Builders of packaging and assembly machines need to swing gates, clamps and diverters through part of a turn, where compressed air is at hand and electrics are unwelcome. They need a compact pneumatic rack and pinion rotary actuator that drives from both shaft ends. Fitters must be able to set each end of the swing and each speed at the unit, and to aim the air connections when they install it. It works indoors, sometimes in damp air.

It is a middle-priced product. The maker is a machine shop with gear cutting. Its pipe taps are parallel only, and it has no thin drawn tube to flare.

| Item | Target or limit |
|---|---|
| Volume | 2,000 a year |
| Swing | 45°, each end adjustable over all of it |
| Air | 6.9 bar, 10.3 bar at most |
| Torque, both ways | 27.9 N m at 6.9 bar, before friction |
| Speed, unloaded | 1,000°/s |
| Starting pressure, unloaded | 0.4 bar at most |
| Load at the middle of the front shaft end | 2,224 N across |
| Load along the shaft | 356 N, either way |
| Load's energy at a stop | 0.2 J |
| Backlash | 1.5° at most |
| Length; height with air fittings | 310 mm; 140 mm |
| Body depth, without shaft and pilot | 75 mm |
| Mass | 3.6 kg at most |
| Temperature | -20 to 93 °C |
| Shaft | 22.2 mm, 50.8 mm out of both faces, keyways for 6.35 mm keys |
| Front pilot | 44.45 mm, 2.4 mm proud |
| Mounting | two 5/16 in through-bolts, 60.3 mm apart, level with the shaft, heads sunk at the front |
| Top bracket | two 5/16-18 screws, 50.8 mm apart along the shaft |
| Hose | 6.35 mm push-in |

The designer's answer:

**What the air and the stops do to it**

Three load cases size the parts.
- Full pressure, 10.3 bar.
- The load across the overhung shaft.
- The blow when a load reaches a stop. With an estimated drive stiffness of 53,000 N/mm at the pitch line, 0.2 J gives √(2 × 200 × 53,000) = 4.6 kN on the teeth, or 92 N m.

**Fitting the torque between the mounting bolts**

1. **Bore 50.8 mm, pitch diameter 40 mm.** The piston area is 20.3 cm², so 6.9 bar gives 1,400 N, and × 20 mm = 28.0 N m. At 10.3 bar it is 2,088 N and 41.8 N m. A 40 mm bore would need a 64 mm pinion, which neither passes the 44.45 mm pilot opening nor clears bolts 60.3 mm apart. A 63 mm bore would need a 26 mm pinion, whose tooth roots would lie inside the 22.2 mm shaft.

2. **Two opposed single-acting pistons on one rack.** One double-acting cylinder needs a rod seal. Its 16 mm rod would also cut the return torque to about 25 N m. Two racks would relieve the shaft, but double the cylinders, caps and seals. Here only the outer piston faces see pressure. The gear chamber keeps a constant volume and needs no pressure seal.

3. **Rack teeth 12.7 mm under the cylinder axis.** On the axis they would not tilt the rack, but the cylinders would drop 12.7 mm and their lower fixing screws would run into the mounting bolts. As placed, those screws lie 9.4 mm above the bolt centres.

**Getting the gear in through the pilot**

4. **Module 2, 20 teeth, tips cut to 43 mm.** The pinion enters from the front through a 43.4 mm chamber. The step from there to the 44.45 mm bore locates the front bush. Full 44 mm tips would leave no usable step.

5. **Hard teeth.** The rack is 28 mm wide at the pitch line. Flank stress at 10.3 bar is 475 × √(2,088 / (28 × 40)) = 650 MPa, or about 820 with a load factor of 1.6. The pair endures 1,150. The pinion is case-hardened 16MnCr5, and the rack 42CrMo4 with induction-hardened teeth. At the stop blow the tooth root sees 4,604 / (28 × 2 × 0.32) = 257 MPa.

6. **A separate pinion, pressed and keyed on.** A one-piece shaft would have to be both stainless and case hardened. The seat is 22.54 mm in a 22.5 mm bore. Friction is meant to carry the reversing 42 N m, and the key backs it up in a stop blow. The grip of the loosest H6/r6 fit at -20 °C is still to be worked out.

**Keeping side load off the pistons**

7. **A bronze sleeve guides the rack.** The teeth push it up with 2,088 × tan 20° = 760 N and tilt it with 2,088 × 12.7 = 26.5 N m. At the end of the stroke that puts 865 N on the sleeve's top at one end and 105 N below at the other. Pistons taking this would need wear rings. Instead they are 0.6 mm smaller than the bore and only their seals touch, which also helps starting at low pressure.

8. **Pistons push on the rack's shoulders.** The driven piston pushes the rack, and the rack pushes the idle piston outward. The spring pins only hold the pistons on when the machine turns the shaft with the air off.

**Carrying the machine's load**

9. **Two oil-filled sintered bushes, 50.3 mm between middles.** The 2,224 N acts 32 mm outside the front bush's middle, which therefore carries 3.65 kN. The tooth force can raise that to 4.7 kN, or 12 MPa. Full load at full speed would give 2.4 MPa m/s, so heavy loads belong to slow swings.

10. **Stainless 304 shaft.** At the front bush 71.5 N m of bending gives 67 MPa. The worst place is the pinion's keyway in a stop blow, where 97 N m of bending and 92 N m of torque make about 130 MPa. Yield is about 205 MPa, but the keyway's notch and the press fit weaken the shaft against repeated blows. Its fatigue life must be worked out before release.

11. **Thrust.** A collar runs on the rear bush's flange, and the pinion's hub on the front bush. End play is 0.2 mm. A set screw at 5 N m presses on the front bush with about 3.9 kN. At a friction of 0.2 its point alone holds 790 N against the 356 N.

**Cylinders that can be aimed**

12. **Turned lip and loose ring.** Each stainless tube has a 0.9 mm wall and a lip turned from thick tube, since flaring is ruled out. The lip stands 0.9 mm proud of its seat, so the retainer ring clamps the tube and not the housing. Until its four screws are tight, the port can point anywhere. At 2.26 N m the screws clamp about 10.8 kN, against 6.7 kN from blow and air together.

13. **Caps rolled in.** A 0.9 mm wall is too thin to thread, and tie rods would fix the port's direction. The tube's end is rolled into a groove in the cap. The price is that cap, tube and O-ring are replaced together.

14. **Stop screws on the axis.** Each 7/16-20 screw can go in by the whole 15.7 mm stroke. Backed off, it leaves 1.6 mm, or 4.6°, more on its side. A jam nut squeezes a rubber washer into the thread.

**Making 2,000 a year**

- Housing: milled from 6061-T6 bar and anodised. In steel it would add about 1.4 kg and break the mass limit.
- Shaft, rack, pistons, tubes, caps, sleeve and seal rings: turned, since their fits are round. Shaft journals and rack are ground.
- Pinion: hobbed in line with its keyway, because the key sets the timing.
- Front bush and retainer rings: pressed and sintered. Their straight-sided blanks suit a die. The bush's groove is turned afterwards, and its bore is cut with a sharp tool that leaves its pores open.
- Ports: parallel Rp 1/4, which takes a taper R 1/4 fitting with sealant.
- Bought: rear bush, seals, keys, pins, screws, nuts, soft screw covers and meter-out elbow flow controls. The hoses push into the elbows, and there are no cables.

**Assembly and service**

1. Press in the sleeve from the right, window down, and the rear bush from the front.
2. Pin the left piston to the rack and slide the greased rack in from the left.
3. Key and press the pinion onto the shaft.
4. Hold the rack's right shoulder flush with the tube seat's floor and enter the shaft with its keyways straight down. One tooth out shows as 6.3 mm at the shoulder.
5. Fit the front bush and its set screw, then pin on the right piston.
6. Add the bench-built cylinders, aim the ports and tighten the rings.
7. Fit flow controls, output key and covers. Set the stops with the air and the covers off.

Four screws release a cylinder, so a piston seal can be changed without disturbing the gear.

**Brief against design**

| Target | Verdict |
|---|---|
| 2,000 a year | not shown; machine hours and the cost of sintering dies have to be worked out |
| Middle price | not costed; to be priced before release |
| Swing 45°, adjustable | met; each screw covers the whole stroke |
| 6.9 bar, 10.3 at most | tube met, hoop stress 1.03 × 25.4 / 0.9 = 29 MPa against a yield of 205; rolled joint to be tested |
| 27.9 N m | met, 28.0 both ways before friction |
| 1,000°/s | to be tested; needs 349 mm/s at the rack; each way has its own flow control |
| Starts by 0.4 bar | to be tested |
| 2,224 N across | open; needs the bushes' rated pressure and speed to compare with item 9, and the shaft's fatigue life |
| 356 N along | met: the set screw holds 790 N forward, the housing backs the flange rearward |
| 0.2 J at a stop | to be tested; the stiffness is an estimate |
| Backlash 1.5° | met, about 0.9°: 0.2 mm between the teeth and 0.1 from bearing and rack play, at 0.349 mm a degree |
| Length 310, height 140, depth 75 mm | met: 283 with both stops backed off, 124 and 65 |
| 3.6 kg | about 3.3 estimated; to be weighed |
| -20 to 93 °C | to be tested; the flow controls must be ordered for it |
| Shaft, pilot, mounting, bracket, hose | met; one key is supplied, for the rear end |
| Damp air | to be tested; the bare output key and the blackened screws will rust first, so they must be bought plated |

Weak spots:
- There are no cushions, so more than 0.2 J needs outside stops.
- The stop's 6 mm point may slowly dent the aluminium piston: 6.7 kN / 28.3 mm² = 237 MPa at the worst blow, about the alloy's yield of 240. The piston needs a hardened steel pad, which isn't in the model yet.
- Only its press fit keeps the sleeve from turning or walking to the right. Its grip at 93 °C, where the housing outgrows the bronze, must be calculated.

design.py (build123d, millimetres) builds the pieces and their assembly, and ends with product, the parts list, where each made piece names the folder of its shop programs. Its other words: bodies: what moves as one, the first standing still; joins: how the copies of a body hold; joints: a tree, each at 0 in the pose drawn; stops: copies that meet at the end of a range; couples: gears, screws, belts and cables; order: each copy with the way it comes from, and how far; show: about six seconds of the product at work; stands: false if it is held, hung or bolted down; mounted: what a wall, door or bench holds; set: formed after fitting; yearly: how many are made in a year; spec: the ratings, loads, sizes and flows of such a product; drives: what moves each axis; tools: tool points with their payload; tolerances: datums, sizes and fits that matter, by piece.

FILE: design.py
"""Pneumatic rack and pinion rotary actuator: 2 in bore, one rack, 45 degrees, double shaft, a stop screw at each end."""
from math import acos, cos, pi, radians, sin, sqrt, tan

from build123d import *


INCH = 25.4

# Threads: major diameter and pitch
UNC_8 = (4.17, INCH / 32)  # 8-32 UNC
UNC_1_4 = (6.35, INCH / 20)  # 1/4-20 UNC
UNC_5_16 = (7.94, INCH / 18)  # 5/16-18 UNC
UNF_7_16 = (11.11, INCH / 20)  # 7/16-20 UNF
PIPE_1_4 = (13.16, INCH / 19)
DRILL_TIP = 118

# Axes and gearing
SWING = 45
POSE = 5
SHAFT_Z = 30.2
MODULE, TEETH, PRESSURE_ANGLE = 2, 20, 20
BACKLASH = 0.1  # off each of the two members, 0.6 degrees in all
PITCH_R = MODULE * TEETH / 2
TIP_R, ROOT_R = PITCH_R + 0.75 * MODULE, PITCH_R - 1.25 * MODULE  # short tips pass the front bush's shoulder; contact ratio 1.6
PITCH_DROP = 12.7  # the rack's pitch line under the cylinder axis
CYLINDER_Z = SHAFT_Z + PITCH_R + PITCH_DROP
MM_A_DEGREE = PITCH_R * pi / 180
STROKE = SWING * MM_A_DEGREE

# Housing
WIDTH, DEPTH, HEIGHT = 76.2, 65, 95.25
EDGE, LEAD_IN, HOLE_EDGE, ROOT_FILLET = 0.3, 0.5, 0.2, 0.5
SUPPORT_SEAT_D, SUPPORT_L, SUPPORT_STOP_D = 42, 67, 39.5  # the rack support's seat, with a shoulder at its left end
PILOT_D, PILOT_PROUD = 44.45, 2.4  # 1.75 in mounting pilot
CHAMBER_D = 2 * TIP_R + 0.4  # its step to the pilot's bore stops the front bush
REAR_SEAT_D = 28.58  # for a 1-1/8 in bush
LIP_SEAT_D, LIP_SEAT_DEPTH = 58, 3.1  # centres each tube
TUBE_X = WIDTH / 2 - LIP_SEAT_DEPTH
MOUNT_PITCH, MOUNT_D, MOUNT_CBORE_D, MOUNT_CBORE_DEPTH = 60.3, 8.6, 12.3, 8  # for 5/16 in socket cap screws
TOP_PITCH = 50.8
TOP_THREAD_DEPTH, TOP_DRILL_DEPTH = 10, 13
BOLT_CIRCLE = 66
BOLT_SQUARE = BOLT_CIRCLE / sqrt(2)
RING_THREAD_DEPTH, RING_DRILL_DEPTH = 12, 14.5
SET_SCREW_Y, SET_SCREW_L, SET_SCREW_TIP = -24, 9.5, 3.2  # 1/4-20 x 3/8 in with a cup point, ASME B18.3, tightened to 5 N m
SET_SCREW_CUP = 2.8  # the hollow in its point

# Pinion shaft
SHAFT_D, SHAFT_OUT, SHAFT_CHAMFER = 22.2, 50.8, 0.7  # 7/8 in shaft
SHAFT_HALF = DEPTH / 2 + SHAFT_OUT  # the rear end is like the front one
COLLAR_D = 28  # stops the pinion and bears on the rear bush
THRUST_SPAN = 33  # from the pinion's hub to the back of the collar
CENTRE_HOLE_D, CENTRE_ANGLE = 2.5, 60
KEY_W = 6.35  # 1/4 in square key, ASME B17.1
KEYWAY_FLOOR = 7.5  # from the axis
KEYWAY_L, KEY_L = 38.1, 31.75
KEY_TIGHT = 0.03  # the shaft's keyways are this much narrower than their keys

# Pinion: case hardened, on an induction hardened rack. The flanks bear 670 MPa at 6.9 bar and 820 at 10.3, and endure 1150.
PINION_W, PINION_CHAMFER, PINION_HUB_D, PINION_BORE = 29, 0.8, 33, 22.5
PINION_SEAT_D, PINION_SEAT_AT, PINION_SEAT_RAMP = PINION_BORE + 0.04, -15.5, 0.6  # press fit as H6/r6, which carries the reversing torque
PINION_KEY_W, PINION_KEY_L, PINION_KEY_FLOOR = 4.76, 25.4, 7.85  # 3/16 in square key, sunk deep in the softer shaft
PINION_KEYWAY_L, PINION_KEYWAY_TOP = PINION_KEY_L + 0.2, 12.7  # leaves 4.8 of rim, under a tooth that never meshes
POINTED_GAPS, POINT_AT, POINT_R = 4, 21, 3  # countersinks point the ends of the three teeth that slide into mesh

# Bushes
END_PLAY = 0.2  # with both bushes against their shoulders
BUSH_FACE = (THRUST_SPAN + END_PLAY) / 2
BUSH_SEAT_L = DEPTH / 2 - BUSH_FACE
FRONT_BUSH_BORE = SHAFT_D + 0.06  # running fit
FRONT_BUSH_D = PILOT_D - 0.03  # slip fit
FRONT_BUSH_L = BUSH_SEAT_L + PILOT_PROUD
LOCK_DEPTH, LOCK_FLOOR_W = 1.8, 4.5  # a groove all round: the set screw bites into its floor, clear of both flanks
LOCK_AT = SET_SCREW_Y + DEPTH / 2 + PILOT_PROUD
REAR_BUSH_BORE = FRONT_BUSH_BORE + 0.02  # closes by as much when pressed in
REAR_BUSH_D = REAR_SEAT_D + 0.05  # press fit
FLANGE_D, FLANGE_T = 38.1, 3.2  # carries the thrust into the housing
CHAMBER_DEPTH = DEPTH / 2 + BUSH_FACE + FLANGE_T
PM_CHAMFER, PM_LAND = 0.4, 0.2  # edge of a pressed powder part

# Rack support: a sleeve that takes the teeth's parting force and the rack's tilt, at 10.3 bar 865 N above and 105 N below
SUPPORT_D, SUPPORT_BORE = SUPPORT_SEAT_D + 0.07, 38  # press fit
WINDOW_L, WINDOW_FLOOR = 38, 8.5  # for the pinion; its floor lies this far under the cylinder axis
NOTCH_W, NOTCH_L = 4, 3  # clocks the window on the press's mandrel

# Rack
RACK_D, RACK_GAPS = SUPPORT_BORE - 0.13, 7  # 0.07 of play once the support is pressed in
RACK_L = 2 * TUBE_X  # timing: with the keyways straight down, its shoulders lie flush with the floors of the tubes' seats
RACK_FLAT = PITCH_DROP + MODULE
SOCKET_D, SOCKET_DEPTH = 16, 14.5
SPIGOT_D, SPIGOT_L = SOCKET_D - 0.05, 14
PIN_HOLE, PIN_CSK_D, PIN_AT = 4.75, 6, 6.5
PIN_D, PIN_L, PIN_WALL = 4.8, 28.6, 1  # 3/16 in slotted spring pin as driven in, 5 across when free

# Piston
BORE = 50.8
PISTON_D, PISTON_T = BORE - 0.6, 11.5  # the rack carries it, so that only its seal touches the tube
HUB_D, HUB_L = 30, 12
PISTON_L = HUB_L + PISTON_T
PISTON_FACE = RACK_L / 2 + PISTON_L
CUP_ID, CUP_H, CUP_LIP = 41.3, 4.8, 0.35  # 2 x 1-5/8 x 3/16 in U-cup, and how far its lips spread
CUP_GROOVE_W, CUP_GROOVE_AT = 5.6, HUB_L + 3.4

# Tube and its rolled joint
TUBE_D = 52.6
TUBE_WALL = (TUBE_D - BORE) / 2
LIP_D, LIP_T = LIP_SEAT_D - 0.06, 4  # the shop has no drawn 2 in tube, so the lip is turned, not flared
SEAL_MOUTH, SEAL_LEAD_L = 53.4, 3.6  # 20 degree lead-in for the piston seal, whose lip stands at 52.2
ORING_MOUTH, ORING_LEAD_L = 52, 1.7  # 20 degree lead-in for the cap's O-ring, which stands at 51.6
JOINT_X = 79.8  # where the tube ends against the cap's shoulder
TUBE_L = JOINT_X - TUBE_X
ROLL_W, ROLL_DEPTH = 2.2, 1  # the groove that the tube is rolled into
BEAD_W, VEE_W, VEE_DEPTH = 0.9, 1.7, 0.9  # the cap's rim, rolled over the tube's end

# End cap
CAP_END_X = 101.6
OVERTRAVEL = 1.6  # 4.6 degrees a side with the stop screw backed off
CAP_X = PISTON_FACE + STROKE / 2 + OVERTRAVEL
CAP_L = CAP_END_X - CAP_X
CAP_SHOULDER = JOINT_X - CAP_X
CAP_SPIGOT_D = BORE - 0.05
CAP_CHAMFER = 0.8
ORING_ID, ORING_CORD = 47, 2
ORING_GROOVE_D, ORING_GROOVE_W, ORING_GROOVE_AT = 47.6, 2.7, 3
PORT_AT = CAP_L - 10.8
PORT_CSK_D = 15
PORT_DRILL, PORT_THREAD_DEPTH, PORT_DEPTH = 11.5, 11, 16
PASSAGE_D, PASSAGE_R = 5, 13
RELIEF_D, RELIEF_DEPTH = 14, 14
RECESS_D, RECESS_DEPTH = 44, 1  # lets air reach a piston that lies against the cap
SEAL_SEAT_D, SEAL_SEAT_DEPTH = 17.5, 1.6

# Retainer ring and its screws
RING_T, RING_ACROSS, RING_CORNERS, RING_FLAT = 7.9, 63.5, 75.4, 6.1
RING_BORE, RING_HOLE = TUBE_D + 0.3, 4.6
RING_X = TUBE_X + LIP_T
RING_SCREW_L, RING_SCREW_HEAD, RING_SCREW_KEY = 19.05, 6.86, 3.57  # 8-32 x 3/4 in, ASME B18.3

# Stop screw, seal, nut and cover
STOP_L, STOP_POINT_D, STOP_CHAMFER = 63.5, 6, 1  # 7/16-20 x 2-1/2 in with a flat point, ASME B18.3
STOP_POINT_L = (UNF_7_16[0] - STOP_POINT_D) / 2
STOP_X = PISTON_FACE + STROKE / 2
STOP_KEY, STOP_KEY_DEPTH = 5.6, 5  # for a 7/32 in key
# The seal's 173 mm3 of rubber overfill the 168 that ring, thread and both countersinks leave, so the nut forces it into the thread's root
SEAL_RING_D, SEAL_RING_BORE, SEAL_RING_T = SEAL_SEAT_D - 0.2, 14, 2.1
# Free, it is 9 x 13 and grips the thread's root of 9.55; it is drawn stretched onto the pitch diameter
THREAD_SEAL_ID, THREAD_SEAL_D, THREAD_SEAL_T = 10.3, 13.9, 2.5
SEAL_X = CAP_END_X - SEAL_SEAT_DEPTH
NUT_AF, NUT_T, NUT_TURN = 17.46, 6.35, 38
COVER_L, COVER_D, COVER_NOSE_D, COVER_WALL, COVER_STRETCHED = 28.2, 14.2, 13, 1.6, 17
COVER_PIP_D, COVER_PIP_H = 5.4, 1.2  # the drop that dipping leaves at its tip
COVER_X = {-1: 110.2, 1: 113.4}

# Elbow flow control, heights from the tip of its thread
VALVE_ENGAGED = 8
VALVE_THREAD_L, VALVE_STEP, VALVE_HEX_AT, VALVE_HEX_TOP, VALVE_TOP = 12.5, 17, 26.3, 31.4, 43.2
VALVE_AF, VALVE_STEM_D, VALVE_BODY_D, VALVE_SKIRT_D, VALVE_BORE = 17.46, 13, 18.6, 17.8, 7.2
VALVE_SEAT_D, VALVE_WAIST_D = 4, 10.5  # the unit's check seal and O-rings are left undrawn
NEEDLE_THREAD, NEEDLE_SUNK = (VALVE_BORE, 0.5), 4
CATCH_H, CATCH_W = 0.6, 1  # beads that keep body and release ring in place
ELBOW_AT, ELBOW_L, ELBOW_ROOT_D, ELBOW_D = 20.3, 21, 11.6, 13
ELBOW_BLEND_W, GUIDE_D, GUIDE_L = 16, 11.4, 0.7  # the root's blend, and the rim of the release ring's guide
HOSE_D = 6.35  # 1/4 in push-in tube
RELEASE_D, RELEASE_T, RELEASE_GAP, RELEASE_SLEEVE_D, RELEASE_SLEEVE_L = 12, 2.2, 1, 8.6, 6
ELBOW_TURN = {-1: 68, 1: -32}  # from +x toward the rear

ON_BASE = (Align.CENTER, Align.CENTER, Align.MIN)
UNDER_TOP = (Align.CENTER, Align.CENTER, Align.MAX)


def tap_drill(thread):
    """The stock drill next to major diameter less pitch."""
    return round((thread[0] - thread[1]) * 20) / 20


def point_length(d, angle=DRILL_TIP):
    return d / 2 / tan(radians(angle / 2))


def blind_hole(d, depth, thread=None, thread_depth=0):
    """A drilled hole from z = 0 downward, with its point; tapped and countersunk if a thread is given."""
    outline = [(0, 0), (d / 2, 0)]
    if thread:
        r = thread[0] / 2
        outline = [(0, 0), (r + HOLE_EDGE, 0), (r, -HOLE_EDGE), (r, -thread_depth), (d / 2, -thread_depth)]
    with BuildPart(mode=Mode.PRIVATE) as hole:
        with BuildSketch(Plane.XZ):
            Polygon(*outline, (d / 2, -depth), (0, -depth - point_length(d)), align=None)
        revolve(axis=Axis.Z)
    return hole.part


def rims(part, d):
    """The full circles of that diameter among a part's edges."""
    return part.edges().filter_by(GeomType.CIRCLE).filter_by(lambda e: abs(2 * e.radius - d) < 1e-3 and e.is_closed)


def centre_holes(half_length):
    """One in each end of a piece that lies along Z about the origin."""
    with BuildPart(mode=Mode.PRIVATE) as holes:
        with Locations(*[Plane((0, 0, s * half_length), z_dir=(0, 0, -s)) for s in (-1, 1)]):
            Cone(CENTRE_HOLE_D / 2, 0, point_length(CENTRE_HOLE_D, CENTRE_ANGLE), align=ON_BASE)
    return holes.part


def make_housing():
    front = Plane((0, -DEPTH / 2, SHAFT_Z), x_dir=(1, 0, 0), z_dir=(0, -1, 0))
    sides = [Plane((s * WIDTH / 2, 0, CYLINDER_Z), x_dir=(0, 1, 0), z_dir=(s, 0, 0)) for s in (-1, 1)]
    ring_hole = blind_hole(tap_drill(UNC_8), RING_DRILL_DEPTH, UNC_8, RING_THREAD_DEPTH)
    top_hole = blind_hole(tap_drill(UNC_5_16), TOP_DRILL_DEPTH, UNC_5_16, TOP_THREAD_DEPTH)
    with BuildPart() as housing:
        Box(WIDTH, DEPTH, HEIGHT, align=ON_BASE)
        chamfer(housing.edges(), EDGE)
        with Locations(*sides):
            CounterBoreHole(SUPPORT_STOP_D / 2, LIP_SEAT_D / 2, LIP_SEAT_DEPTH, WIDTH / 2)
            with GridLocations(BOLT_SQUARE, BOLT_SQUARE, 2, 2):
                add(ring_hole, mode=Mode.SUBTRACT)
        with Locations(sides[1]):
            Hole(SUPPORT_SEAT_D / 2, (WIDTH + SUPPORT_L) / 2)
        chamfer(rims(housing, SUPPORT_SEAT_D).sort_by(Axis.X)[-1], LEAD_IN)
        chamfer(rims(housing, SUPPORT_STOP_D).sort_by(Axis.X)[0], LEAD_IN)
        chamfer(rims(housing, LIP_SEAT_D).filter_by(lambda e: abs(e.arc_center.X) > WIDTH / 2 - 0.1), EDGE)
        with Locations(front):
            CounterBoreHole(REAR_SEAT_D / 2, CHAMBER_D / 2, CHAMBER_DEPTH, DEPTH)
            Hole(PILOT_D / 2, BUSH_SEAT_L)
            with GridLocations(MOUNT_PITCH, 0, 2, 1):
                CounterBoreHole(MOUNT_D / 2, MOUNT_CBORE_D / 2, MOUNT_CBORE_DEPTH, DEPTH)
        chamfer(rims(housing, PILOT_D).sort_by(Axis.Y)[0], LEAD_IN)
        chamfer(rims(housing, REAR_SEAT_D), LEAD_IN)
        chamfer(rims(housing, MOUNT_CBORE_D).group_by(Axis.Y)[0] + rims(housing, MOUNT_D).group_by(Axis.Y)[-1], HOLE_EDGE)
        with Locations((0, 0, HEIGHT)):
            with GridLocations(0, TOP_PITCH, 1, 2):
                add(top_hole, mode=Mode.SUBTRACT)
        with Locations(Plane((0, SET_SCREW_Y, 0), z_dir=(0, 0, -1))):
            CounterSinkHole(UNC_1_4[0] / 2, UNC_1_4[0] / 2 + HOLE_EDGE, SHAFT_Z - PILOT_D / 2 + 2, 90)
    return housing.part


def pinion_gap():
    """The space between two involute teeth, about +X."""
    alpha = radians(PRESSURE_ANGLE)
    base = PITCH_R * cos(alpha)
    half = (pi * MODULE / 2 + BACKLASH) / 2 / PITCH_R - (tan(alpha) - alpha)
    radii = [base + (TIP_R + 0.5 - base) * (k / 6) ** 1.5 for k in range(7)]
    turns = [half + tan(acos(base / r)) - acos(base / r) for r in radii]
    flank = [(r * cos(t), r * sin(t)) for r, t in zip(radii, turns)]
    with BuildSketch(mode=Mode.PRIVATE) as gap:
        with BuildLine():
            FilletPolyline((ROOT_R, 0), (ROOT_R, ROOT_R * tan(half)), flank[0], radius=0.3 * MODULE)
            Spline(*flank)
            Polyline(flank[-1], (TIP_R + 2, flank[-1][1]), (TIP_R + 2, 0), (ROOT_R, 0))
        make_face()
        mirror(about=Plane.XZ)
    return gap.sketch


def pointed_gaps():
    """The middles of the gaps beside the teeth that enter the rack, about -X."""
    pitch = 360 / TEETH
    return PolarLocations(POINT_AT, POINTED_GAPS, 180 - (POINTED_GAPS - 1) * pitch / 2, POINTED_GAPS * pitch)


def make_pinion():
    """Along Z, the hub at -Z, the keyway under the tooth at +X."""
    gap = pinion_gap()
    with BuildPart() as pinion:
        Cylinder(TIP_R, PINION_W)
        Cylinder(PINION_HUB_D / 2, THRUST_SPAN / 2, align=UNDER_TOP)
        Hole(PINION_BORE / 2)
        chamfer(rims(pinion, 2 * TIP_R) + rims(pinion, PINION_BORE), PINION_CHAMFER)
        chamfer(rims(pinion, PINION_HUB_D).sort_by(Axis.Z)[0], EDGE)
        fillet(rims(pinion, PINION_HUB_D).sort_by(Axis.Z)[-1], ROOT_FILLET)
        with BuildSketch() as keyway:
            Rectangle(PINION_KEYWAY_TOP, PINION_KEY_W, align=(Align.MIN, Align.CENTER))
            fillet(keyway.vertices(), ROOT_FILLET)
        extrude(amount=THRUST_SPAN, both=True, mode=Mode.SUBTRACT)
        with BuildSketch():
            with PolarLocations(0, TEETH, 180 / TEETH):
                add(gap)
        extrude(amount=PINION_W / 2, both=True, mode=Mode.SUBTRACT)
        with Locations((0, 0, PINION_W / 2)):
            with pointed_gaps():
                Cone(0, POINT_R, POINT_R, align=UNDER_TOP, mode=Mode.SUBTRACT)
    return pinion.part


def make_pinion_shaft():
    """Along Z, the rear end at +Z, all three keyways toward +X."""
    journal, seat, collar = SHAFT_D / 2, PINION_SEAT_D / 2, COLLAR_D / 2
    roots = [(seat, PINION_W / 2), (journal, THRUST_SPAN / 2)]
    with BuildPart() as shaft:
        with BuildSketch(Plane.XZ) as section:
            Polygon((0, -SHAFT_HALF), (journal, -SHAFT_HALF), (journal, PINION_SEAT_AT - PINION_SEAT_RAMP), (seat, PINION_SEAT_AT), roots[0],
                    (collar, PINION_W / 2), (collar, THRUST_SPAN / 2), roots[1], (journal, SHAFT_HALF), (0, SHAFT_HALF), align=None)
            fillet([section.vertices().sort_by_distance(root)[0] for root in roots], ROOT_FILLET)
        revolve(axis=Axis.Z)
        chamfer(rims(shaft, SHAFT_D).filter_by(lambda e: abs(e.arc_center.Z) > THRUST_SPAN), SHAFT_CHAMFER)
        with BuildSketch(Plane.YZ.offset(KEYWAY_FLOOR)):
            with GridLocations(0, 2 * SHAFT_HALF, 1, 2):
                SlotOverall(2 * KEYWAY_L, KEY_W - KEY_TIGHT, rotation=90)
        extrude(amount=KEY_W, mode=Mode.SUBTRACT)
        with BuildSketch(Plane.YZ.offset(PINION_KEY_FLOOR)):
            SlotOverall(PINION_KEYWAY_L, PINION_KEY_W - KEY_TIGHT, rotation=90)
        extrude(amount=PINION_KEY_W, mode=Mode.SUBTRACT)
        add(centre_holes(SHAFT_HALF), mode=Mode.SUBTRACT)
    return shaft.part


def pressed_edge(r, z, inward, up):
    """Chamfer and land of a pressed part's edge at (r, z), from the wall to the face; inward and up point into the metal."""
    return [(r, z + up * PM_CHAMFER), (r + inward * PM_LAND, z + up * PM_CHAMFER), (r + inward * (PM_LAND + PM_CHAMFER), z)]


def make_front_bush():
    """Along Z from the pilot's face."""
    inner, outer = FRONT_BUSH_BORE / 2, FRONT_BUSH_D / 2
    with BuildPart() as bush:
        with BuildSketch(Plane.XZ):
            Polygon(*pressed_edge(inner, 0, 1, 1), *pressed_edge(outer, 0, -1, 1)[::-1], (outer, FRONT_BUSH_L - EDGE), (outer - EDGE, FRONT_BUSH_L),
                    (inner + LEAD_IN, FRONT_BUSH_L), (inner, FRONT_BUSH_L - LEAD_IN), align=None)
            with Locations((outer, LOCK_AT)):
                Polygon((0, -LOCK_FLOOR_W / 2 - LOCK_DEPTH), (0, LOCK_FLOOR_W / 2 + LOCK_DEPTH), (-LOCK_DEPTH, LOCK_FLOOR_W / 2),
                        (-LOCK_DEPTH, -LOCK_FLOOR_W / 2), align=None, mode=Mode.SUBTRACT)
        revolve(axis=Axis.Z)
    return bush.part


def make_rack():
    """Along Z, the teeth toward -X."""
    slope = tan(radians(PRESSURE_ANGLE))
    half = (pi * MODULE / 2 + BACKLASH) / 2
    root, mouth = half - 1.25 * MODULE * slope, half + 1.5 * MODULE * slope
    root_x, mouth_x = -PITCH_DROP + 1.25 * MODULE, -PITCH_DROP - 1.5 * MODULE
    with BuildPart() as rack:
        Cylinder(RACK_D / 2, RACK_L)
        Cylinder(SPIGOT_D / 2, RACK_L + 2 * SPIGOT_L)
        chamfer(rims(rack, RACK_D) + rims(rack, SPIGOT_D).filter_by(lambda e: abs(e.arc_center.Z) > RACK_L / 2 + 1), LEAD_IN)
        fillet(rims(rack, SPIGOT_D).filter_by(lambda e: abs(e.arc_center.Z) < RACK_L / 2 + 1), ROOT_FILLET)
        split(bisect_by=Plane.YZ.offset(-RACK_FLAT), keep=Keep.TOP)
        with BuildSketch(Plane.XZ):
            with GridLocations(0, pi * MODULE, 1, RACK_GAPS):
                Polygon((mouth_x, -mouth), (root_x, -root), (root_x, root), (mouth_x, mouth), align=None)
        extrude(amount=RACK_D, both=True, mode=Mode.SUBTRACT)
        add(centre_holes(RACK_L / 2 + SPIGOT_L), mode=Mode.SUBTRACT)
        with Locations(Plane.YZ):
            with GridLocations(0, RACK_L + 2 * PIN_AT, 1, 2):
                Hole(PIN_HOLE / 2)
    return rack.part


def make_rack_support():
    """Along Z, the window toward -X, the notch at +Z."""
    with BuildPart() as support:
        Cylinder(SUPPORT_D / 2, SUPPORT_L)
        Hole(SUPPORT_BORE / 2)
        chamfer(rims(support, SUPPORT_D) + rims(support, SUPPORT_BORE), LEAD_IN)
        with BuildSketch(Plane.YZ.offset(-WINDOW_FLOOR)):
            Rectangle(SUPPORT_D, WINDOW_L)
            with Locations((0, SUPPORT_L / 2)):
                SlotOverall(2 * NOTCH_L, NOTCH_W, rotation=90)
        extrude(amount=-SUPPORT_D / 2, mode=Mode.SUBTRACT)
    return support.part


def make_piston():
    """Along Z from the hub's face, which bears on the rack's shoulder."""
    with BuildPart() as piston:
        Cylinder(HUB_D / 2, HUB_L, align=ON_BASE)
        with Locations((0, 0, HUB_L)):
            Cylinder(PISTON_D / 2, PISTON_T, align=ON_BASE)
        Cylinder(SOCKET_D / 2, SOCKET_DEPTH, align=ON_BASE, mode=Mode.SUBTRACT)
        chamfer(rims(piston, PISTON_D) + piston.edges().group_by(Axis.Z)[0], LEAD_IN)
        with BuildSketch(Plane.XY.offset(CUP_GROOVE_AT)):
            Circle(BORE / 2)
            Circle(CUP_ID / 2, mode=Mode.SUBTRACT)
        extrude(amount=CUP_GROOVE_W, mode=Mode.SUBTRACT)
        with Locations(Plane((HUB_D / 2, 0, PIN_AT), z_dir=(1, 0, 0))):
            CounterSinkHole(PIN_HOLE / 2, PIN_CSK_D / 2, HUB_D, 90)
    return piston.part


def make_tube(rolled=True):
    """Along Z from the lip's face; rolled: with its far end stepped down into the cap's groove."""
    inner, outer = BORE / 2, TUBE_D / 2
    step = TUBE_L - ROLL_W
    with BuildPart() as tube:
        with BuildSketch(Plane.XZ) as wall:
            end = [(outer, TUBE_L), (ORING_MOUTH / 2, TUBE_L), (inner, TUBE_L - ORING_LEAD_L)]
            if rolled:
                end = [(outer, step + TUBE_WALL), (outer - ROLL_DEPTH, step + TUBE_WALL), (outer - ROLL_DEPTH, TUBE_L),
                       (ORING_MOUTH / 2 - ROLL_DEPTH, TUBE_L), (inner - ROLL_DEPTH, TUBE_L - ORING_LEAD_L), (inner - ROLL_DEPTH, step), (inner, step)]
            Polygon((SEAL_MOUTH / 2, 0), (LIP_D / 2 - EDGE, 0), (LIP_D / 2, EDGE), (LIP_D / 2, LIP_T), (outer, LIP_T), *end,
                    (inner, SEAL_LEAD_L), align=None)
            if rolled:
                fillet(wall.vertices().sort_by_distance((outer, step + TUBE_WALL))[0], TUBE_WALL)
        revolve(axis=Axis.Z)
    return tube.part


def make_end_cap(rolled=True):
    """Along Z from the inner face, the port toward +X; rolled: with its rim closed over the tube's end."""
    spigot, outer = CAP_SPIGOT_D / 2, TUBE_D / 2
    floor, over = BORE / 2 - ROLL_DEPTH, outer - ROLL_DEPTH
    passage = blind_hole(PASSAGE_D, PORT_AT)
    rim = [(outer, CAP_SHOULDER)]
    if rolled:
        bead, vee = CAP_SHOULDER - BEAD_W, CAP_SHOULDER - 0.2
        rim = [(over, CAP_SHOULDER), (over, bead), (outer - 0.4, bead), (outer, bead + 0.4), (outer, vee),
               (outer - VEE_DEPTH, vee + VEE_W - 0.3), (outer, vee + VEE_W)]
    with BuildPart() as cap:
        with BuildSketch(Plane.XZ):
            Polygon((0, 0), (spigot - LEAD_IN, 0), (spigot, 2 * LEAD_IN), (spigot, CAP_SHOULDER - ROLL_W),
                    (floor, CAP_SHOULDER - ROLL_W), (floor, CAP_SHOULDER), *rim,
                    (outer, CAP_L - CAP_CHAMFER), (outer - CAP_CHAMFER, CAP_L), (0, CAP_L), align=None)
            with Locations((ORING_GROOVE_D / 2, ORING_GROOVE_AT)):
                Rectangle(2 * ORING_CORD, ORING_GROOVE_W, align=Align.MIN, mode=Mode.SUBTRACT)
        revolve(axis=Axis.Z)
        with Locations((0, 0, CAP_L)):
            CounterBoreHole(UNF_7_16[0] / 2, SEAL_SEAT_D / 2, SEAL_SEAT_DEPTH)
        chamfer([rims(cap, d).sort_by(Axis.Z)[-1] for d in (SEAL_SEAT_D, UNF_7_16[0])], EDGE)
        Cylinder(RELIEF_D / 2, RELIEF_DEPTH, align=ON_BASE, mode=Mode.SUBTRACT)
        Cylinder(RECESS_D / 2, RECESS_DEPTH, align=ON_BASE, mode=Mode.SUBTRACT)
        with Locations(Plane((outer, 0, PORT_AT), z_dir=(1, 0, 0))):
            CounterSinkHole(PIPE_1_4[0] / 2, PORT_CSK_D / 2, PORT_THREAD_DEPTH, 90)
            Hole(PORT_DRILL / 2, PORT_DEPTH)
        with Locations(Plane((PASSAGE_R, 0, 0), z_dir=(0, 0, -1))):
            add(passage, mode=Mode.SUBTRACT)
    return cap.part


def ring_outline():
    """Four bowed sides and four cut corners."""
    near, far = (RING_CORNERS - RING_FLAT) / 2 / sqrt(2), (RING_CORNERS + RING_FLAT) / 2 / sqrt(2)
    with BuildSketch(mode=Mode.PRIVATE) as outline:
        with BuildLine():
            for turn in range(0, 360, 90):
                a, b, c, d = (Vector(p).rotate(Axis.Z, turn) for p in ((far, -near), (RING_ACROSS / 2, 0), (far, near), (near, far)))
                ThreePointArc(a, b, c)
                Line(c, d)
        make_face()
    return outline.sketch


def make_retainer_ring():
    outline = ring_outline()
    with BuildPart() as ring:
        with BuildSketch():
            add(outline)
            offset(amount=-PM_LAND)
            Circle(RING_BORE / 2 + PM_LAND, mode=Mode.SUBTRACT)
        extrude(amount=RING_T)
        chamfer(ring.edges().group_by(Axis.Z)[0] + ring.edges().group_by(Axis.Z)[-1], PM_CHAMFER)
        with BuildSketch(Plane.XY.offset(PM_CHAMFER)):
            add(outline)
            Circle(RING_BORE / 2, mode=Mode.SUBTRACT)
        extrude(amount=RING_T - 2 * PM_CHAMFER)
        with Locations((0, 0, RING_T)):
            with GridLocations(BOLT_SQUARE, BOLT_SQUARE, 2, 2):
                Hole(RING_HOLE / 2)
    return ring.part


def make_seal_ring():
    with BuildPart() as ring:
        with BuildSketch():
            Circle(SEAL_RING_D / 2)
            Circle(SEAL_RING_BORE / 2, mode=Mode.SUBTRACT)
        extrude(amount=SEAL_RING_T)
    return ring.part


# Bought parts


def make_rear_bush():
    """Along Z from the rear face, the flange on top."""
    with BuildPart() as bush:
        Cylinder(REAR_BUSH_D / 2, BUSH_SEAT_L, align=ON_BASE)
        with Locations((0, 0, BUSH_SEAT_L)):
            Cylinder(FLANGE_D / 2, FLANGE_T, align=UNDER_TOP)
        Hole(REAR_BUSH_BORE / 2)
        chamfer([*rims(bush, REAR_BUSH_BORE), rims(bush, REAR_BUSH_D).sort_by(Axis.Z)[0]], LEAD_IN)
    return bush.part


def make_stop_screw():
    """Along Z from the flat point that the piston meets."""
    with BuildPart() as screw:
        Cylinder(UNF_7_16[0] / 2, STOP_L, align=ON_BASE)
        chamfer(rims(screw, UNF_7_16[0]).sort_by(Axis.Z)[-1], STOP_CHAMFER)
        chamfer(rims(screw, UNF_7_16[0]).sort_by(Axis.Z)[0], STOP_POINT_L)
        with BuildSketch(Plane.XY.offset(STOP_L)):
            RegularPolygon(STOP_KEY / 2, 6, major_radius=False)
        extrude(amount=-STOP_KEY_DEPTH, mode=Mode.SUBTRACT)
    return screw.part


def make_thread_seal():
    with BuildPart() as seal:
        with BuildSketch():
            Circle(THREAD_SEAL_D / 2)
            Circle(THREAD_SEAL_ID / 2, mode=Mode.SUBTRACT)
        extrude(amount=THREAD_SEAL_T / 2, both=True)
    return seal.part


def make_piston_seal():
    """A U-cup standing on its heel, the lips toward +Z."""
    inner, outer = CUP_ID / 2, BORE / 2
    with BuildPart() as seal:
        with BuildSketch(Plane.XZ):
            Polygon((inner, 0), (outer - 0.2, 0), (outer - 0.2, 1.5), (outer + CUP_LIP, CUP_H - 0.6), (outer - 0.8, CUP_H),
                    (outer - 1.8, 2), (inner + 1.8, 2), (inner + 0.8, CUP_H), (inner - CUP_LIP, CUP_H - 0.6), (inner, 1.5), align=None)
        revolve(axis=Axis.Z)
    return seal.part


def make_cap_o_ring():
    with BuildPart() as ring:
        Torus((ORING_ID + ORING_CORD) / 2, ORING_CORD / 2)
    return ring.part


def make_roll_pin():
    with BuildPart() as pin:
        Cylinder(PIN_D / 2, PIN_L)
        chamfer(rims(pin, PIN_D), 0.4)
        Hole(PIN_D / 2 - PIN_WALL)
        Box(PIN_D, 0.5, PIN_L, align=(Align.MIN, Align.CENTER, Align.CENTER), mode=Mode.SUBTRACT)
    return pin.part


def make_key():
    with BuildPart() as key:
        Box(KEY_W, KEY_W, KEY_L, align=(Align.MIN, Align.CENTER, Align.MAX))
        chamfer(key.edges(), 0.3)
    return key.part


def make_pinion_key():
    with BuildPart() as key:
        with BuildSketch(Plane.YZ):
            SlotOverall(PINION_KEY_L, PINION_KEY_W, rotation=90)
        extrude(amount=PINION_KEY_W)
        chamfer(key.edges().group_by(Axis.X)[0] + key.edges().group_by(Axis.X)[-1], 0.4)
    return key.part


def make_retainer_screw():
    d = UNC_8[0]
    with BuildPart() as screw:
        Cylinder(RING_SCREW_HEAD / 2, d, align=ON_BASE)
        Cylinder(d / 2, RING_SCREW_L, align=UNDER_TOP)
        chamfer([screw.edges().sort_by(Axis.Z)[0], screw.edges().sort_by(Axis.Z)[-1]], 0.4)
        with BuildSketch(Plane.XY.offset(d)):
            RegularPolygon(RING_SCREW_KEY / 2, 6, major_radius=False)
        extrude(amount=-0.55 * d, mode=Mode.SUBTRACT)
    return screw.part


def make_set_screw():
    """Along Z from the rim of its cup point."""
    r, tip = UNC_1_4[0] / 2, SET_SCREW_TIP / 2
    with BuildPart() as screw:
        with BuildSketch(Plane.XZ):
            Polygon((0, point_length(SET_SCREW_CUP)), (SET_SCREW_CUP / 2, 0), (tip, 0), (r, r - tip), (r, SET_SCREW_L - LEAD_IN),
                    (r - LEAD_IN, SET_SCREW_L), (0, SET_SCREW_L), align=None)
        revolve(axis=Axis.Z)
        with BuildSketch(Plane.XY.offset(SET_SCREW_L)):
            RegularPolygon(INCH / 16, 6, major_radius=False)
        extrude(amount=-3, mode=Mode.SUBTRACT)
    return screw.part


def make_jam_nut():
    flat, corner = NUT_AF / 2, NUT_AF / sqrt(3)
    drop = (corner - flat) * tan(radians(30))
    with BuildPart() as nut:
        with BuildSketch(Plane.XZ):
            Polygon((UNF_7_16[0] / 2, 0), (flat - 0.1, 0), (corner + 0.1, drop + 0.1), (corner + 0.1, NUT_T - drop - 0.1),
                    (flat - 0.1, NUT_T), (UNF_7_16[0] / 2, NUT_T), align=None)
        revolve(axis=Axis.Z)
        with BuildSketch():
            RegularPolygon(corner, 6)
        extrude(amount=NUT_T, mode=Mode.INTERSECT)
        chamfer(rims(nut, UNF_7_16[0]), EDGE)
    return nut.part


def make_screw_cover():
    """A dipped vinyl cap, along Z from its mouth, stretched where the screw fills it."""
    r, nose, inner = COVER_D / 2, COVER_NOSE_D / 2, UNF_7_16[0] / 2 - 0.05
    dome, pip = COVER_L - nose, (COVER_PIP_D / 2, COVER_L - COVER_PIP_H)
    with BuildPart() as cover:
        with BuildSketch(Plane.XZ):
            with BuildLine():
                Polyline((0, COVER_L - COVER_WALL), (0, COVER_L))
                TangentArc((0, COVER_L), pip, tangent=(1, 0))
                TangentArc((nose, dome), pip, tangent=(0, 1))
                Spline((nose, dome), (r, COVER_STRETCHED), tangents=((0, -1), (0, -1)))
                Line((r, COVER_STRETCHED), (r, 0.8))
                RadiusArc((r, 0.8), (r - 0.8, 0), 0.8)
                Polyline((r - 0.8, 0), (inner, 0), (inner, dome - 2), (nose - COVER_WALL, dome))
                RadiusArc((nose - COVER_WALL, dome), (0, COVER_L - COVER_WALL), COVER_WALL - nose)
            make_face()
        revolve(axis=Axis.Z)
    return cover.part


def make_valve_stem():
    thread, bore = PIPE_1_4[0] / 2, VALVE_BORE / 2
    low, high = ELBOW_AT - 3.5, ELBOW_AT + 3.5
    with BuildPart() as stem:
        with BuildSketch(Plane.XY.offset(VALVE_HEX_AT)):
            RegularPolygon(VALVE_AF / 2, 6, major_radius=False)
            Circle(VALVE_BODY_D / 2, mode=Mode.INTERSECT)
            Circle(bore, mode=Mode.SUBTRACT)
        extrude(amount=VALVE_HEX_TOP - VALVE_HEX_AT)
        chamfer(stem.faces().sort_by(Axis.Z)[-1].outer_wire().edges(), 0.4)
        with BuildSketch(Plane.XZ):
            Polygon((bore, 0), (thread - 0.8, 0), (thread, 0.8), (thread, low), (VALVE_WAIST_D / 2, low), (VALVE_WAIST_D / 2, high),
                    (thread, high), (thread, VALVE_HEX_AT), (VALVE_STEM_D / 2, VALVE_HEX_AT), (VALVE_STEM_D / 2, VALVE_TOP - 1.8),
                    (VALVE_STEM_D / 2 - 1.8, VALVE_TOP), (bore + 0.3, VALVE_TOP), (bore, VALVE_TOP - 0.3), (bore, low),
                    (VALVE_SEAT_D / 2, low), (VALVE_SEAT_D / 2, low - 2), (bore, low - 3), align=None)
            with Locations((thread, VALVE_THREAD_L + CATCH_W)):
                Rectangle(CATCH_H, CATCH_W, align=Align.MIN)
        revolve(axis=Axis.Z)
        with Locations(Plane((0, 0, ELBOW_AT), z_dir=(1, 0, 0))):
            Hole(VALVE_SEAT_D / 2)
    return stem.part


def make_valve_needle():
    """Backed off its seat; its slot lies sunk in the stem."""
    bore, top = VALVE_BORE / 2, VALVE_TOP - NEEDLE_SUNK
    with BuildPart() as needle:
        with BuildSketch(Plane.XZ):
            Polygon((0, ELBOW_AT), (0.8, ELBOW_AT), (VALVE_SEAT_D / 2, ELBOW_AT + 5), (bore, ELBOW_AT + 5), (bore, top), (0, top), align=None)
        revolve(axis=Axis.Z)
        with Locations((0, 0, top)):
            Box(VALVE_BORE, 1, 3, mode=Mode.SUBTRACT)
    return needle.part


def make_valve_body():
    """The swivel body round the stem, its elbow toward +X."""
    mouth, flare = ELBOW_L - GUIDE_L, ELBOW_BLEND_W - ELBOW_ROOT_D
    with BuildPart() as swivel:
        with BuildSketch(Plane.XZ):
            Polygon((0, VALVE_THREAD_L), (VALVE_SKIRT_D / 2 - 0.5, VALVE_THREAD_L), (VALVE_SKIRT_D / 2, VALVE_THREAD_L + 0.5),
                    (VALVE_SKIRT_D / 2, VALVE_STEP - 0.5), (VALVE_BODY_D / 2, VALVE_STEP), (VALVE_BODY_D / 2, VALVE_HEX_AT),
                    (0, VALVE_HEX_AT), align=None)
        revolve(axis=Axis.Z)
        with BuildSketch(Plane.XY.offset(ELBOW_AT)):
            Polygon((ELBOW_L - 11, 0), (ELBOW_L, 0), (ELBOW_L, GUIDE_D / 2), (mouth, GUIDE_D / 2), (mouth, ELBOW_D / 2 - 0.4), (mouth - 0.4, ELBOW_D / 2),
                    (ELBOW_L - 8, ELBOW_D / 2), (ELBOW_L - 11, ELBOW_ROOT_D / 2), align=None)
        revolve(axis=Axis((0, 0, ELBOW_AT), (1, 0, 0)))
        for x, share in ((3, 1), (6.5, 0.3), (ELBOW_L - 11, 0)):
            with BuildSketch(Plane((x, 0, ELBOW_AT), x_dir=(0, 1, 0), z_dir=(1, 0, 0))):
                Ellipse((ELBOW_ROOT_D + share * flare) / 2, ELBOW_ROOT_D / 2)
        loft()
        Hole(PIPE_1_4[0] / 2)
        with Locations((0, 0, VALVE_THREAD_L + CATCH_W)):
            Cylinder(PIPE_1_4[0] / 2 + CATCH_H, CATCH_W, align=ON_BASE, mode=Mode.SUBTRACT)
        with Locations(Plane((ELBOW_L, 0, ELBOW_AT), z_dir=(1, 0, 0))):
            CounterBoreHole(HOSE_D / 2, RELEASE_SLEEVE_D / 2, RELEASE_SLEEVE_L, ELBOW_L - VALVE_BODY_D / 2)
            Cylinder(VALVE_SEAT_D / 2, ELBOW_L, align=UNDER_TOP, mode=Mode.SUBTRACT)
            with Locations((0, 0, RELEASE_GAP - RELEASE_SLEEVE_L)):
                Cylinder(RELEASE_SLEEVE_D / 2 + CATCH_H, CATCH_W, align=ON_BASE, mode=Mode.SUBTRACT)
    return swivel.part


def make_release_ring():
    """Along Z from the elbow's mouth."""
    with BuildPart() as ring:
        with Locations((0, 0, RELEASE_GAP)):
            Cylinder(RELEASE_D / 2, RELEASE_T, align=ON_BASE)
            Cylinder(RELEASE_SLEEVE_D / 2, RELEASE_SLEEVE_L, align=UNDER_TOP)
        with Locations((0, 0, RELEASE_GAP - RELEASE_SLEEVE_L)):
            Cylinder(RELEASE_SLEEVE_D / 2 + CATCH_H, CATCH_W, align=ON_BASE)
        Hole(HOSE_D / 2)
        fillet(ring.edges().group_by(Axis.Z)[-1], 1.2)
    return ring.part


# Places: side -1 is the left cylinder and copy 1, side 1 the right one and copy 2

SIDES, ENDS = (-1, 1), ("left", "right")
RACK_SHIFT = POSE * MM_A_DEGREE
VALVE_X = CAP_X + PORT_AT
VALVE_Z = CYLINDER_Z + TUBE_D / 2 - VALVE_ENGAGED
SET_SCREW_Z = SHAFT_Z - FRONT_BUSH_D / 2 + LOCK_DEPTH


def on_cylinder(side, x, shift=0.0):
    """On the cylinder axis, Z outward and X up."""
    return Location(Plane((side * x + shift, 0, CYLINDER_Z), x_dir=(0, 0, 1), z_dir=(side, 0, 0)))


def on_shaft(y, turn=0):
    """On the shaft axis, Z to the rear and X down."""
    return Location(Plane((0, y, SHAFT_Z), x_dir=(0, 0, -1), z_dir=(0, 1, 0))) * Rot(0, 0, turn)


def on_port(side, turn=0):
    return Pos(side * VALVE_X, 0, VALVE_Z) * Rot(0, 0, turn)


def on_elbow(side):
    return on_port(side, ELBOW_TURN[side]) * Pos(ELBOW_L, 0, ELBOW_AT) * Rot(0, 90, 0)

if __name__ == "__main__":
    piston, piston_seal, roll_pin = make_piston(), make_piston_seal(), make_roll_pin()
    tube, end_cap, cap_o_ring = make_tube(), make_end_cap(), make_cap_o_ring()
    retainer_ring, retainer_screw = make_retainer_ring(), make_retainer_screw()
    stop_screw, thread_seal, seal_ring = make_stop_screw(), make_thread_seal(), make_seal_ring()
    jam_nut, screw_cover = make_jam_nut(), make_screw_cover()
    valve_stem, valve_needle, valve_body, release_ring = make_valve_stem(), make_valve_needle(), make_valve_body(), make_release_ring()
    bolt_square = GridLocations(BOLT_SQUARE, BOLT_SQUARE, 2, 2).locations
    assembly = Compound(children=[
        Location() * make_housing(),  # Housing-1
        on_shaft(0, POSE) * make_pinion_shaft(),  # Pinion shaft-1
        on_shaft(0, POSE) * make_pinion(),  # Pinion-1
        on_shaft(0, POSE) * Pos(PINION_KEY_FLOOR, 0, 0) * make_pinion_key(),  # Pinion key-1
        on_shaft(0, POSE) * Pos(KEYWAY_FLOOR, 0, SHAFT_HALF - 1) * make_key(),  # Key-1
        on_shaft(-DEPTH / 2 - PILOT_PROUD) * make_front_bush(),  # Front bush-1
        on_shaft(DEPTH / 2) * Rot(180, 0, 0) * make_rear_bush(),  # Rear bush-1
        Pos(0, SET_SCREW_Y, SET_SCREW_Z) * Rot(180, 0, 0) * make_set_screw(),  # Set screw-1
        on_cylinder(1, 0, RACK_SHIFT) * make_rack(),  # Rack-1
        on_cylinder(1, 0) * make_rack_support(),  # Rack support-1
        *[on_cylinder(s, RACK_L / 2, RACK_SHIFT) * piston for s in SIDES],  # Piston
        *[on_cylinder(s, RACK_L / 2 + CUP_GROOVE_AT, RACK_SHIFT) * piston_seal for s in SIDES],  # Piston seal
        *[on_cylinder(s, RACK_L / 2 + PIN_AT, RACK_SHIFT) * Rot(0, 90, 0) * roll_pin for s in SIDES],  # Roll pin
        *[on_cylinder(s, TUBE_X) * tube for s in SIDES],  # Tube
        *[on_cylinder(s, CAP_X) * end_cap for s in SIDES],  # End cap
        *[on_cylinder(s, CAP_X + ORING_GROOVE_AT + ORING_GROOVE_W / 2) * cap_o_ring for s in SIDES],  # Cap O-ring
        *[on_cylinder(s, RING_X) * retainer_ring for s in SIDES],  # Retainer ring
        *[on_cylinder(s, RING_X + RING_T) * at * retainer_screw for s in SIDES for at in bolt_square],  # Retainer screw
        *[on_cylinder(s, STOP_X) * stop_screw for s in SIDES],  # Stop screw
        *[on_cylinder(s, SEAL_X) * seal_ring for s in SIDES],  # Seal ring
        *[on_cylinder(s, SEAL_X + SEAL_RING_T / 2) * thread_seal for s in SIDES],  # Thread seal
        *[on_cylinder(s, SEAL_X + SEAL_RING_T) * Rot(0, 0, NUT_TURN) * jam_nut for s in SIDES],  # Jam nut
        *[on_cylinder(s, COVER_X[s]) * screw_cover for s in SIDES],  # Screw cover
        *[on_port(s) * valve_stem for s in SIDES],  # Flow control stem
        *[on_port(s) * valve_needle for s in SIDES],  # Flow control needle
        *[on_port(s, ELBOW_TURN[s]) * valve_body for s in SIDES],  # Flow control body
        *[on_elbow(s) * release_ring for s in SIDES],  # Release ring
    ])


def threaded(size, male, start, end):
    return {"male": male, "d": size[0], "pitch": round(size[1], 3), "from": list(start), "to": list(end)}


def both(*names):
    return [f"{name}-{n}" for name in names for n in (1, 2)]


def adjuster(n, side):
    """With the cover off and the nut run back, each stop screw goes in by the whole stroke, or comes right out."""
    end, pitch = ENDS[n - 1], round(UNF_7_16[1], 3)
    axis = {"at": [side * CAP_END_X, 0, CYLINDER_Z], "axis": [side, 0, 0]}
    screw_in, screw_off, nut_off = (round(360 * mm / pitch) for mm in (STROKE, STOP_L, STOP_X + STOP_L - CAP_END_X))
    return [
        {"name": f"{end} stop", "type": "screw", "on": "frame", "moves": f"{end} stop screw", **axis, "pitch": pitch,
         "range": [-screw_in, screw_off], "comes_out": True, "after": {f"{end} lock": screw_in, "stroke": STROKE_RANGE[2 - n]},
         "holds_by": [f"Jam nut-{n}", f"Seal ring-{n}"]},
        {"name": f"{end} lock", "type": "screw", "on": f"{end} stop screw", "moves": f"{end} jam nut", **axis, "pitch": pitch,
         "range": [0, nut_off], "comes_out": True},
        {"name": f"{end} cover", "type": "slide", "on": f"{end} stop screw", "moves": f"{end} screw cover", **axis,
         "range": [0, COVER_L], "loose": True}]


def piston_group(n, side):
    """The seal is stretched onto its piston on the bench."""
    return {"group": f"piston {n}", "steps": [{"put": [f"Piston-{n}"]}, {"put": [f"Piston seal-{n}"], "from": [side, 0, 0], "travel": 15}]}


def cylinder_group(n, side):
    """Cap, tube and stop screw, built on the bench."""
    out, back = [side, 0, 0], [-side, 0, 0]
    return {"group": f"cylinder {n}", "steps": [
        {"put": [f"End cap-{n}"]},
        {"put": [f"Cap O-ring-{n}"], "from": back, "travel": 10},
        {"put": [f"Tube-{n}"], "from": back, "travel": 20},
        {"put": [f"Retainer ring-{n}"], "from": out, "travel": 70},
        {"put": [f"Stop screw-{n}"], "from": out, "travel": 45},
        {"put": [f"Seal ring-{n}"], "from": out, "travel": 35},
        {"put": [f"Thread seal-{n}"], "from": out, "travel": 35},
        {"put": [f"Jam nut-{n}"], "from": out, "travel": 35}]}


def fit_cylinder(n, side):
    out = [side, 0, 0]
    return [{"put": [f"@cylinder {n}"], "from": out, "travel": 35},
            {"put": [f"Retainer screw-{4 * (n - 1) + k}" for k in (1, 2, 3, 4)], "from": out, "travel": 25}]


FLOW_CONTROL = "elbow flow control valve, meter-out, R 1/4 with thread sealant x 1/4 in push-in, 10.3 bar"
RATED_BAR, PEAK_BAR, TOP_SPEED = 6.9, 10.3, 1000
RADIAL_LOAD, AXIAL_LOAD = 2224, 356  # what the bushes are rated for, in newtons
# A load may reach a stop with 0.2 J: 0.0013 kg m2 at top speed, 0.04 throttled to 180 degrees a second. More needs outside stops.
STOP_ENERGY, DRIVE_STIFFNESS = 200, 53000  # N mm, and N a mm at the pitch line; estimates
STOP_TORQUE = sqrt(2 * STOP_ENERGY * DRIVE_STIFFNESS) * PITCH_R
RATED_TORQUE = 27900  # N mm at 6.9 bar, before friction
THRUST = pi * BORE ** 2 / 40  # newtons a bar
SWING_RANGE = [-SWING / 2 - POSE, SWING / 2 - POSE]
STROKE_RANGE = [a * MM_A_DEGREE for a in SWING_RANGE]
LOAD_POINT = [0, -DEPTH / 2 - SHAFT_OUT / 2, SHAFT_Z]

product = {
    "name": "Pneumatic rack and pinion rotary actuator, 2 in bore, 45 degrees",
    "yearly": 2000,
    "pieces": {
        "Housing": {"folder": "housing", "material": "aluminium 6061-T6", "finish": "anodised aluminium"},
        "Pinion shaft": {"folder": "pinion_shaft", "material": "stainless steel 304", "finish": "stainless steel"},
        "Pinion": {"folder": "pinion", "material": "case-hardening steel 16MnCr5", "finish": "steel"},
        "Front bush": {"folder": "front_bush", "material": "sintered steel", "finish": "#4a4a45 steel"},
        "Rack": {"folder": "rack", "material": "alloy steel 42CrMo4", "finish": "steel"},
        "Rack support": {"folder": "rack_support", "material": "phosphor bronze", "finish": "bronze"},
        "Piston": {"folder": "piston", "material": "aluminium 6061-T6", "finish": "aluminium"},
        "Tube": {"folder": "tube", "material": "stainless steel 304", "finish": "stainless steel", "set": True},
        "End cap": {"folder": "end_cap", "material": "aluminium 6061-T6", "finish": "anodised aluminium", "set": True,
                    "threads": [threaded(UNF_7_16, False, (0, 0, CAP_L - SEAL_SEAT_DEPTH), (0, 0, RELIEF_DEPTH))]},
        "Retainer ring": {"folder": "retainer_ring", "material": "sintered steel", "finish": "nickel steel"},
        "Seal ring": {"folder": "seal_ring", "material": "free-cutting steel 11SMnPb30", "finish": "zinc steel"},
        "Rear bush": {"bought": "flanged plain bush, oil-filled sintered iron-copper, 7/8 x 1-1/8 x 5/8 in, flange 1-1/2 x 1/8 in, ASTM B439",
                      "material": "sintered steel", "finish": "#4a4a45 steel", "grams": 35},
        "Stop screw": {"bought": "hex socket set screw, flat point, alloy steel 45 HRC, zinc plated, 7/16-20 UNF x 2-1/2 in",
                       "material": "steel", "finish": "zinc steel", "grams": 39,
                       "threads": [threaded(UNF_7_16, True, (0, 0, STOP_POINT_L), (0, 0, STOP_L))]},
        "Pinion key": {"bought": "square key with round ends 3/16 x 3/16 x 1 in, ASME B17.1", "material": "steel", "finish": "steel", "grams": 4},
        "Key": {"bought": "square key 1/4 x 1/4 x 1-1/4 in, ASME B17.1", "material": "steel", "finish": "steel", "grams": 10},
        "Set screw": {"bought": "hex socket set screw, cup point, with nylon locking patch, 1/4-20 UNC x 3/8 in",
                      "material": "steel", "finish": "blackened steel", "grams": 1.4,
                      "threads": [threaded(UNC_1_4, True, (0, 0, SET_SCREW_L), (0, 0, (UNC_1_4[0] - SET_SCREW_TIP) / 2))]},
        "Retainer screw": {"bought": "hex socket head cap screw 8-32 UNC x 3/4 in", "material": "steel", "finish": "blackened steel", "grams": 2.7,
                           "threads": [threaded(UNC_8, True, (0, 0, 0), (0, 0, -RING_SCREW_L))]},
        "Jam nut": {"bought": "hex jam nut 7/16-20 UNF", "material": "steel", "finish": "zinc steel", "grams": 8,
                    "threads": [threaded(UNF_7_16, False, (0, 0, 0), (0, 0, NUT_T))]},
        "Roll pin": {"bought": "slotted spring pin 3/16 x 1-1/8 in", "material": "spring steel", "finish": "blackened steel", "grams": 2.5},
        "Piston seal": {"bought": "U-cup piston seal NBR 2 x 1-5/8 x 3/16 in", "material": "rubber NBR", "finish": "black rubber", "grams": 3},
        "Cap O-ring": {"bought": "ORING 47x2", "material": "rubber NBR", "finish": "black rubber"},
        "Thread seal": {"bought": "thread seal washer NBR 9 x 13 x 2.5", "material": "rubber NBR", "finish": "black rubber", "grams": 0.2},
        "Screw cover": {"bought": "soft vinyl round cap 7/16 x 1 in", "material": "TPE", "finish": "#10287a plastic", "grams": 2},
        "Flow control stem": {"bought": FLOW_CONTROL, "material": "brass", "finish": "#8f887a steel", "grams": 30,
                              "threads": [threaded(PIPE_1_4, True, (0, 0, VALVE_THREAD_L), (0, 0, 0)),
                                          threaded(NEEDLE_THREAD, False, (0, 0, VALVE_TOP), (0, 0, VALVE_HEX_TOP))]},
        "Flow control needle": {"bought": FLOW_CONTROL, "material": "brass", "finish": "#8f887a steel", "grams": 5,
                                "threads": [threaded(NEEDLE_THREAD, True, (0, 0, VALVE_TOP - NEEDLE_SUNK), (0, 0, VALVE_HEX_TOP))]},
        "Flow control body": {"bought": FLOW_CONTROL, "material": "PBT-GF30", "finish": "#c4c6b8 plastic", "grams": 4},
        "Release ring": {"bought": FLOW_CONTROL, "material": "acetal (POM)", "finish": "#f05a1e plastic", "grams": 0.4},
    },
    "bodies": {
        "frame": ["Housing-1"],
        "shaft": ["Pinion shaft-1", "Pinion-1", "Pinion key-1", "Key-1"],
        "rack": ["Rack-1", *both("Piston", "Piston seal", "Roll pin")],
        **{f"{end} {body}": [f"{piece}-{n}"] for n, end in enumerate(ENDS, 1)
           for body, piece in (("stop screw", "Stop screw"), ("jam nut", "Jam nut"), ("screw cover", "Screw cover"))},
    },
    "joins": [
        ["Rear bush-1", "Housing-1", "press"],
        ["Rack support-1", "Housing-1", "press"],
        *[[copy, "Pinion shaft-1", "press"] for copy in ("Pinion-1", "Pinion key-1", "Key-1")],
        *[[f"Roll pin-{n}", other, "press"] for n in (1, 2) for other in (f"Piston-{n}", "Rack-1")],
        *[[f"Tube-{n}", f"End cap-{n}", "crimp"] for n in (1, 2)],  # the tube is rolled into the cap's groove
    ],
    # Only its press fit keeps the rack support from walking or turning, up to 93 C
    "tolerances": {"Rack support": {"features": [{"at": [SUPPORT_D / 2, 0, 0], "size": "js7"}]}},
    "joints": [
        {"name": "swing", "type": "hinge", "on": "frame", "moves": "shaft", "at": [0, 0, SHAFT_Z], "axis": [0, 1, 0], "range": SWING_RANGE},
        {"name": "stroke", "type": "slide", "on": "frame", "moves": "rack", "at": [0, 0, CYLINDER_Z], "axis": [1, 0, 0], "range": STROKE_RANGE},
        *[joint for n, side in enumerate(SIDES, 1) for joint in adjuster(n, side)],
    ],
    "couples": [{"follows": "swing", "drive": "stroke", "ratio": 1 / MM_A_DEGREE, "between": ["Pinion-1", "Rack-1"]}],
    "stops": [{"joint": "stroke", "at": end, "between": [f"Piston-{n}", f"Stop screw-{n}"]} for n, end in enumerate(STROKE_RANGE, 1)],
    # Supply: air at 6.9 bar, 10.3 at most, from an outside 5/2 valve to the two push-in elbows. There are no electrics.
    # The left port turns the shaft clockwise from the front, the right one back; venting both stops the drive.
    # The drive names the left cylinder; Tube-2 and Piston-2 drive the return with the same force
    "drives": [{"joint": "stroke", "by": ["Tube-1", "Piston-1"], "rated": round(THRUST * RATED_BAR), "peak": round(THRUST * PEAK_BAR),
                "speed": round(TOP_SPEED * MM_A_DEGREE), "brake": False}],
    "tools": [{"on": "Pinion shaft-1", "at": LOAD_POINT, "payload_kg": round(RADIAL_LOAD / 9.81)}],
    "stands": False,  # it can stand on its base, but works only bolted to a machine by its housing
    "mounted": ["Housing-1"],
    # Teeth, rack support, seals and tubes get NLGI 2 bearing grease as they go in
    "order": [
        {"put": ["Housing-1"]},
        {"put": ["Rack support-1"], "from": [1, 0, 0], "travel": 75},
        {"put": ["Rear bush-1"], "from": [0, -1, 0], "travel": 70},
        *[piston_group(n, side) for n, side in enumerate(SIDES, 1)],
        {"group": "rack", "steps": [
            {"put": ["Rack-1"]},
            {"put": ["@piston 1"], "from": [-1, 0, 0], "travel": 20},
            {"put": ["Roll pin-1"], "from": [0, 0, 1], "travel": 45}]},
        {"put": ["@rack"], "from": [-1, 0, 0], "travel": 95},
        {"group": "shaft", "steps": [
            {"put": ["Pinion shaft-1"]},
            {"put": ["Pinion key-1"], "from": [-sin(radians(POSE)), 0, -cos(radians(POSE))], "travel": 10},
            {"put": ["Pinion-1"], "from": [0, -1, 0], "travel": 100}]},
        # One hand holds the rack by its piston, teeth down and right shoulder flush, while the other enters the shaft with its keyways down
        {"put": ["@shaft"], "from": [0, -1, 0], "travel": 120},
        {"put": ["Front bush-1"], "from": [0, -1, 0], "travel": 70},
        {"put": ["Set screw-1"], "from": [0, 0, -1], "travel": 15},
        {"put": ["@piston 2"], "from": [1, 0, 0], "travel": 20},
        {"put": ["Roll pin-2"], "from": [0, 0, 1], "travel": 50},
        *[step for n, side in enumerate(SIDES, 1) for step in (cylinder_group(n, side), *fit_cylinder(n, side))],
        *[{"put": [f"{part}-{n}" for part in ("Flow control stem", "Flow control needle", "Flow control body", "Release ring")],
           "from": [0, 0, 1], "travel": 20} for n in (1, 2)],
        {"put": ["Key-1"], "from": [0, 1, 0], "travel": 40},
        *[{"put": [f"Screw cover-{n}"], "from": [side, 0, 0], "travel": 30} for n, side in enumerate(SIDES, 1)],
    ],
    "show": [{"move": {"stroke": to}, "seconds": 1.2} for to in (*STROKE_RANGE, *STROKE_RANGE, 0)],
    "spec": {
        "grams": 2980,
        "size": [280, None, None],
        "mates": [["End cap-1", "G1/4"], ["End cap-2", "G1/4"], ["Housing-1", f"holes {MOUNT_PITCH}"]],  # the ports are Rp 1/4, with the sizes of G 1/4
        "work": [{"drive": "stroke", "by": "fluid", "out": "swing", "travel": SWING, "newtons": RATED_TORQUE, "rated": round(THRUST * RATED_BAR)}],
        "loads": [{"on": "Pinion shaft-1", "newtons": RADIAL_LOAD, "way": [0, 0, -1], "at": LOAD_POINT},
                  *[{"on": "Pinion shaft-1", "newtons": AXIAL_LOAD, "way": [0, way, 0], "at": [0, -SHAFT_HALF, SHAFT_Z]} for way in (1, -1)],
                  {"joint": "swing", "newton_metres": round(THRUST * PEAK_BAR * PITCH_R / 1000, 1)},
                  {"joint": "swing", "newton_metres": round(STOP_TORQUE / 1000)},
                  *[{"in": tube, "bar": PEAK_BAR} for tube in both("Tube")]],
        "flows": [{"of": "air", "bar": PEAK_BAR, "in": list((on_elbow(s) * Pos(0, 0, RELEASE_GAP)).position),
                   "out": [s * (CAP_X - 1), 0, CYLINDER_Z - PASSAGE_R], "bore": 2} for s in SIDES],
    },
}
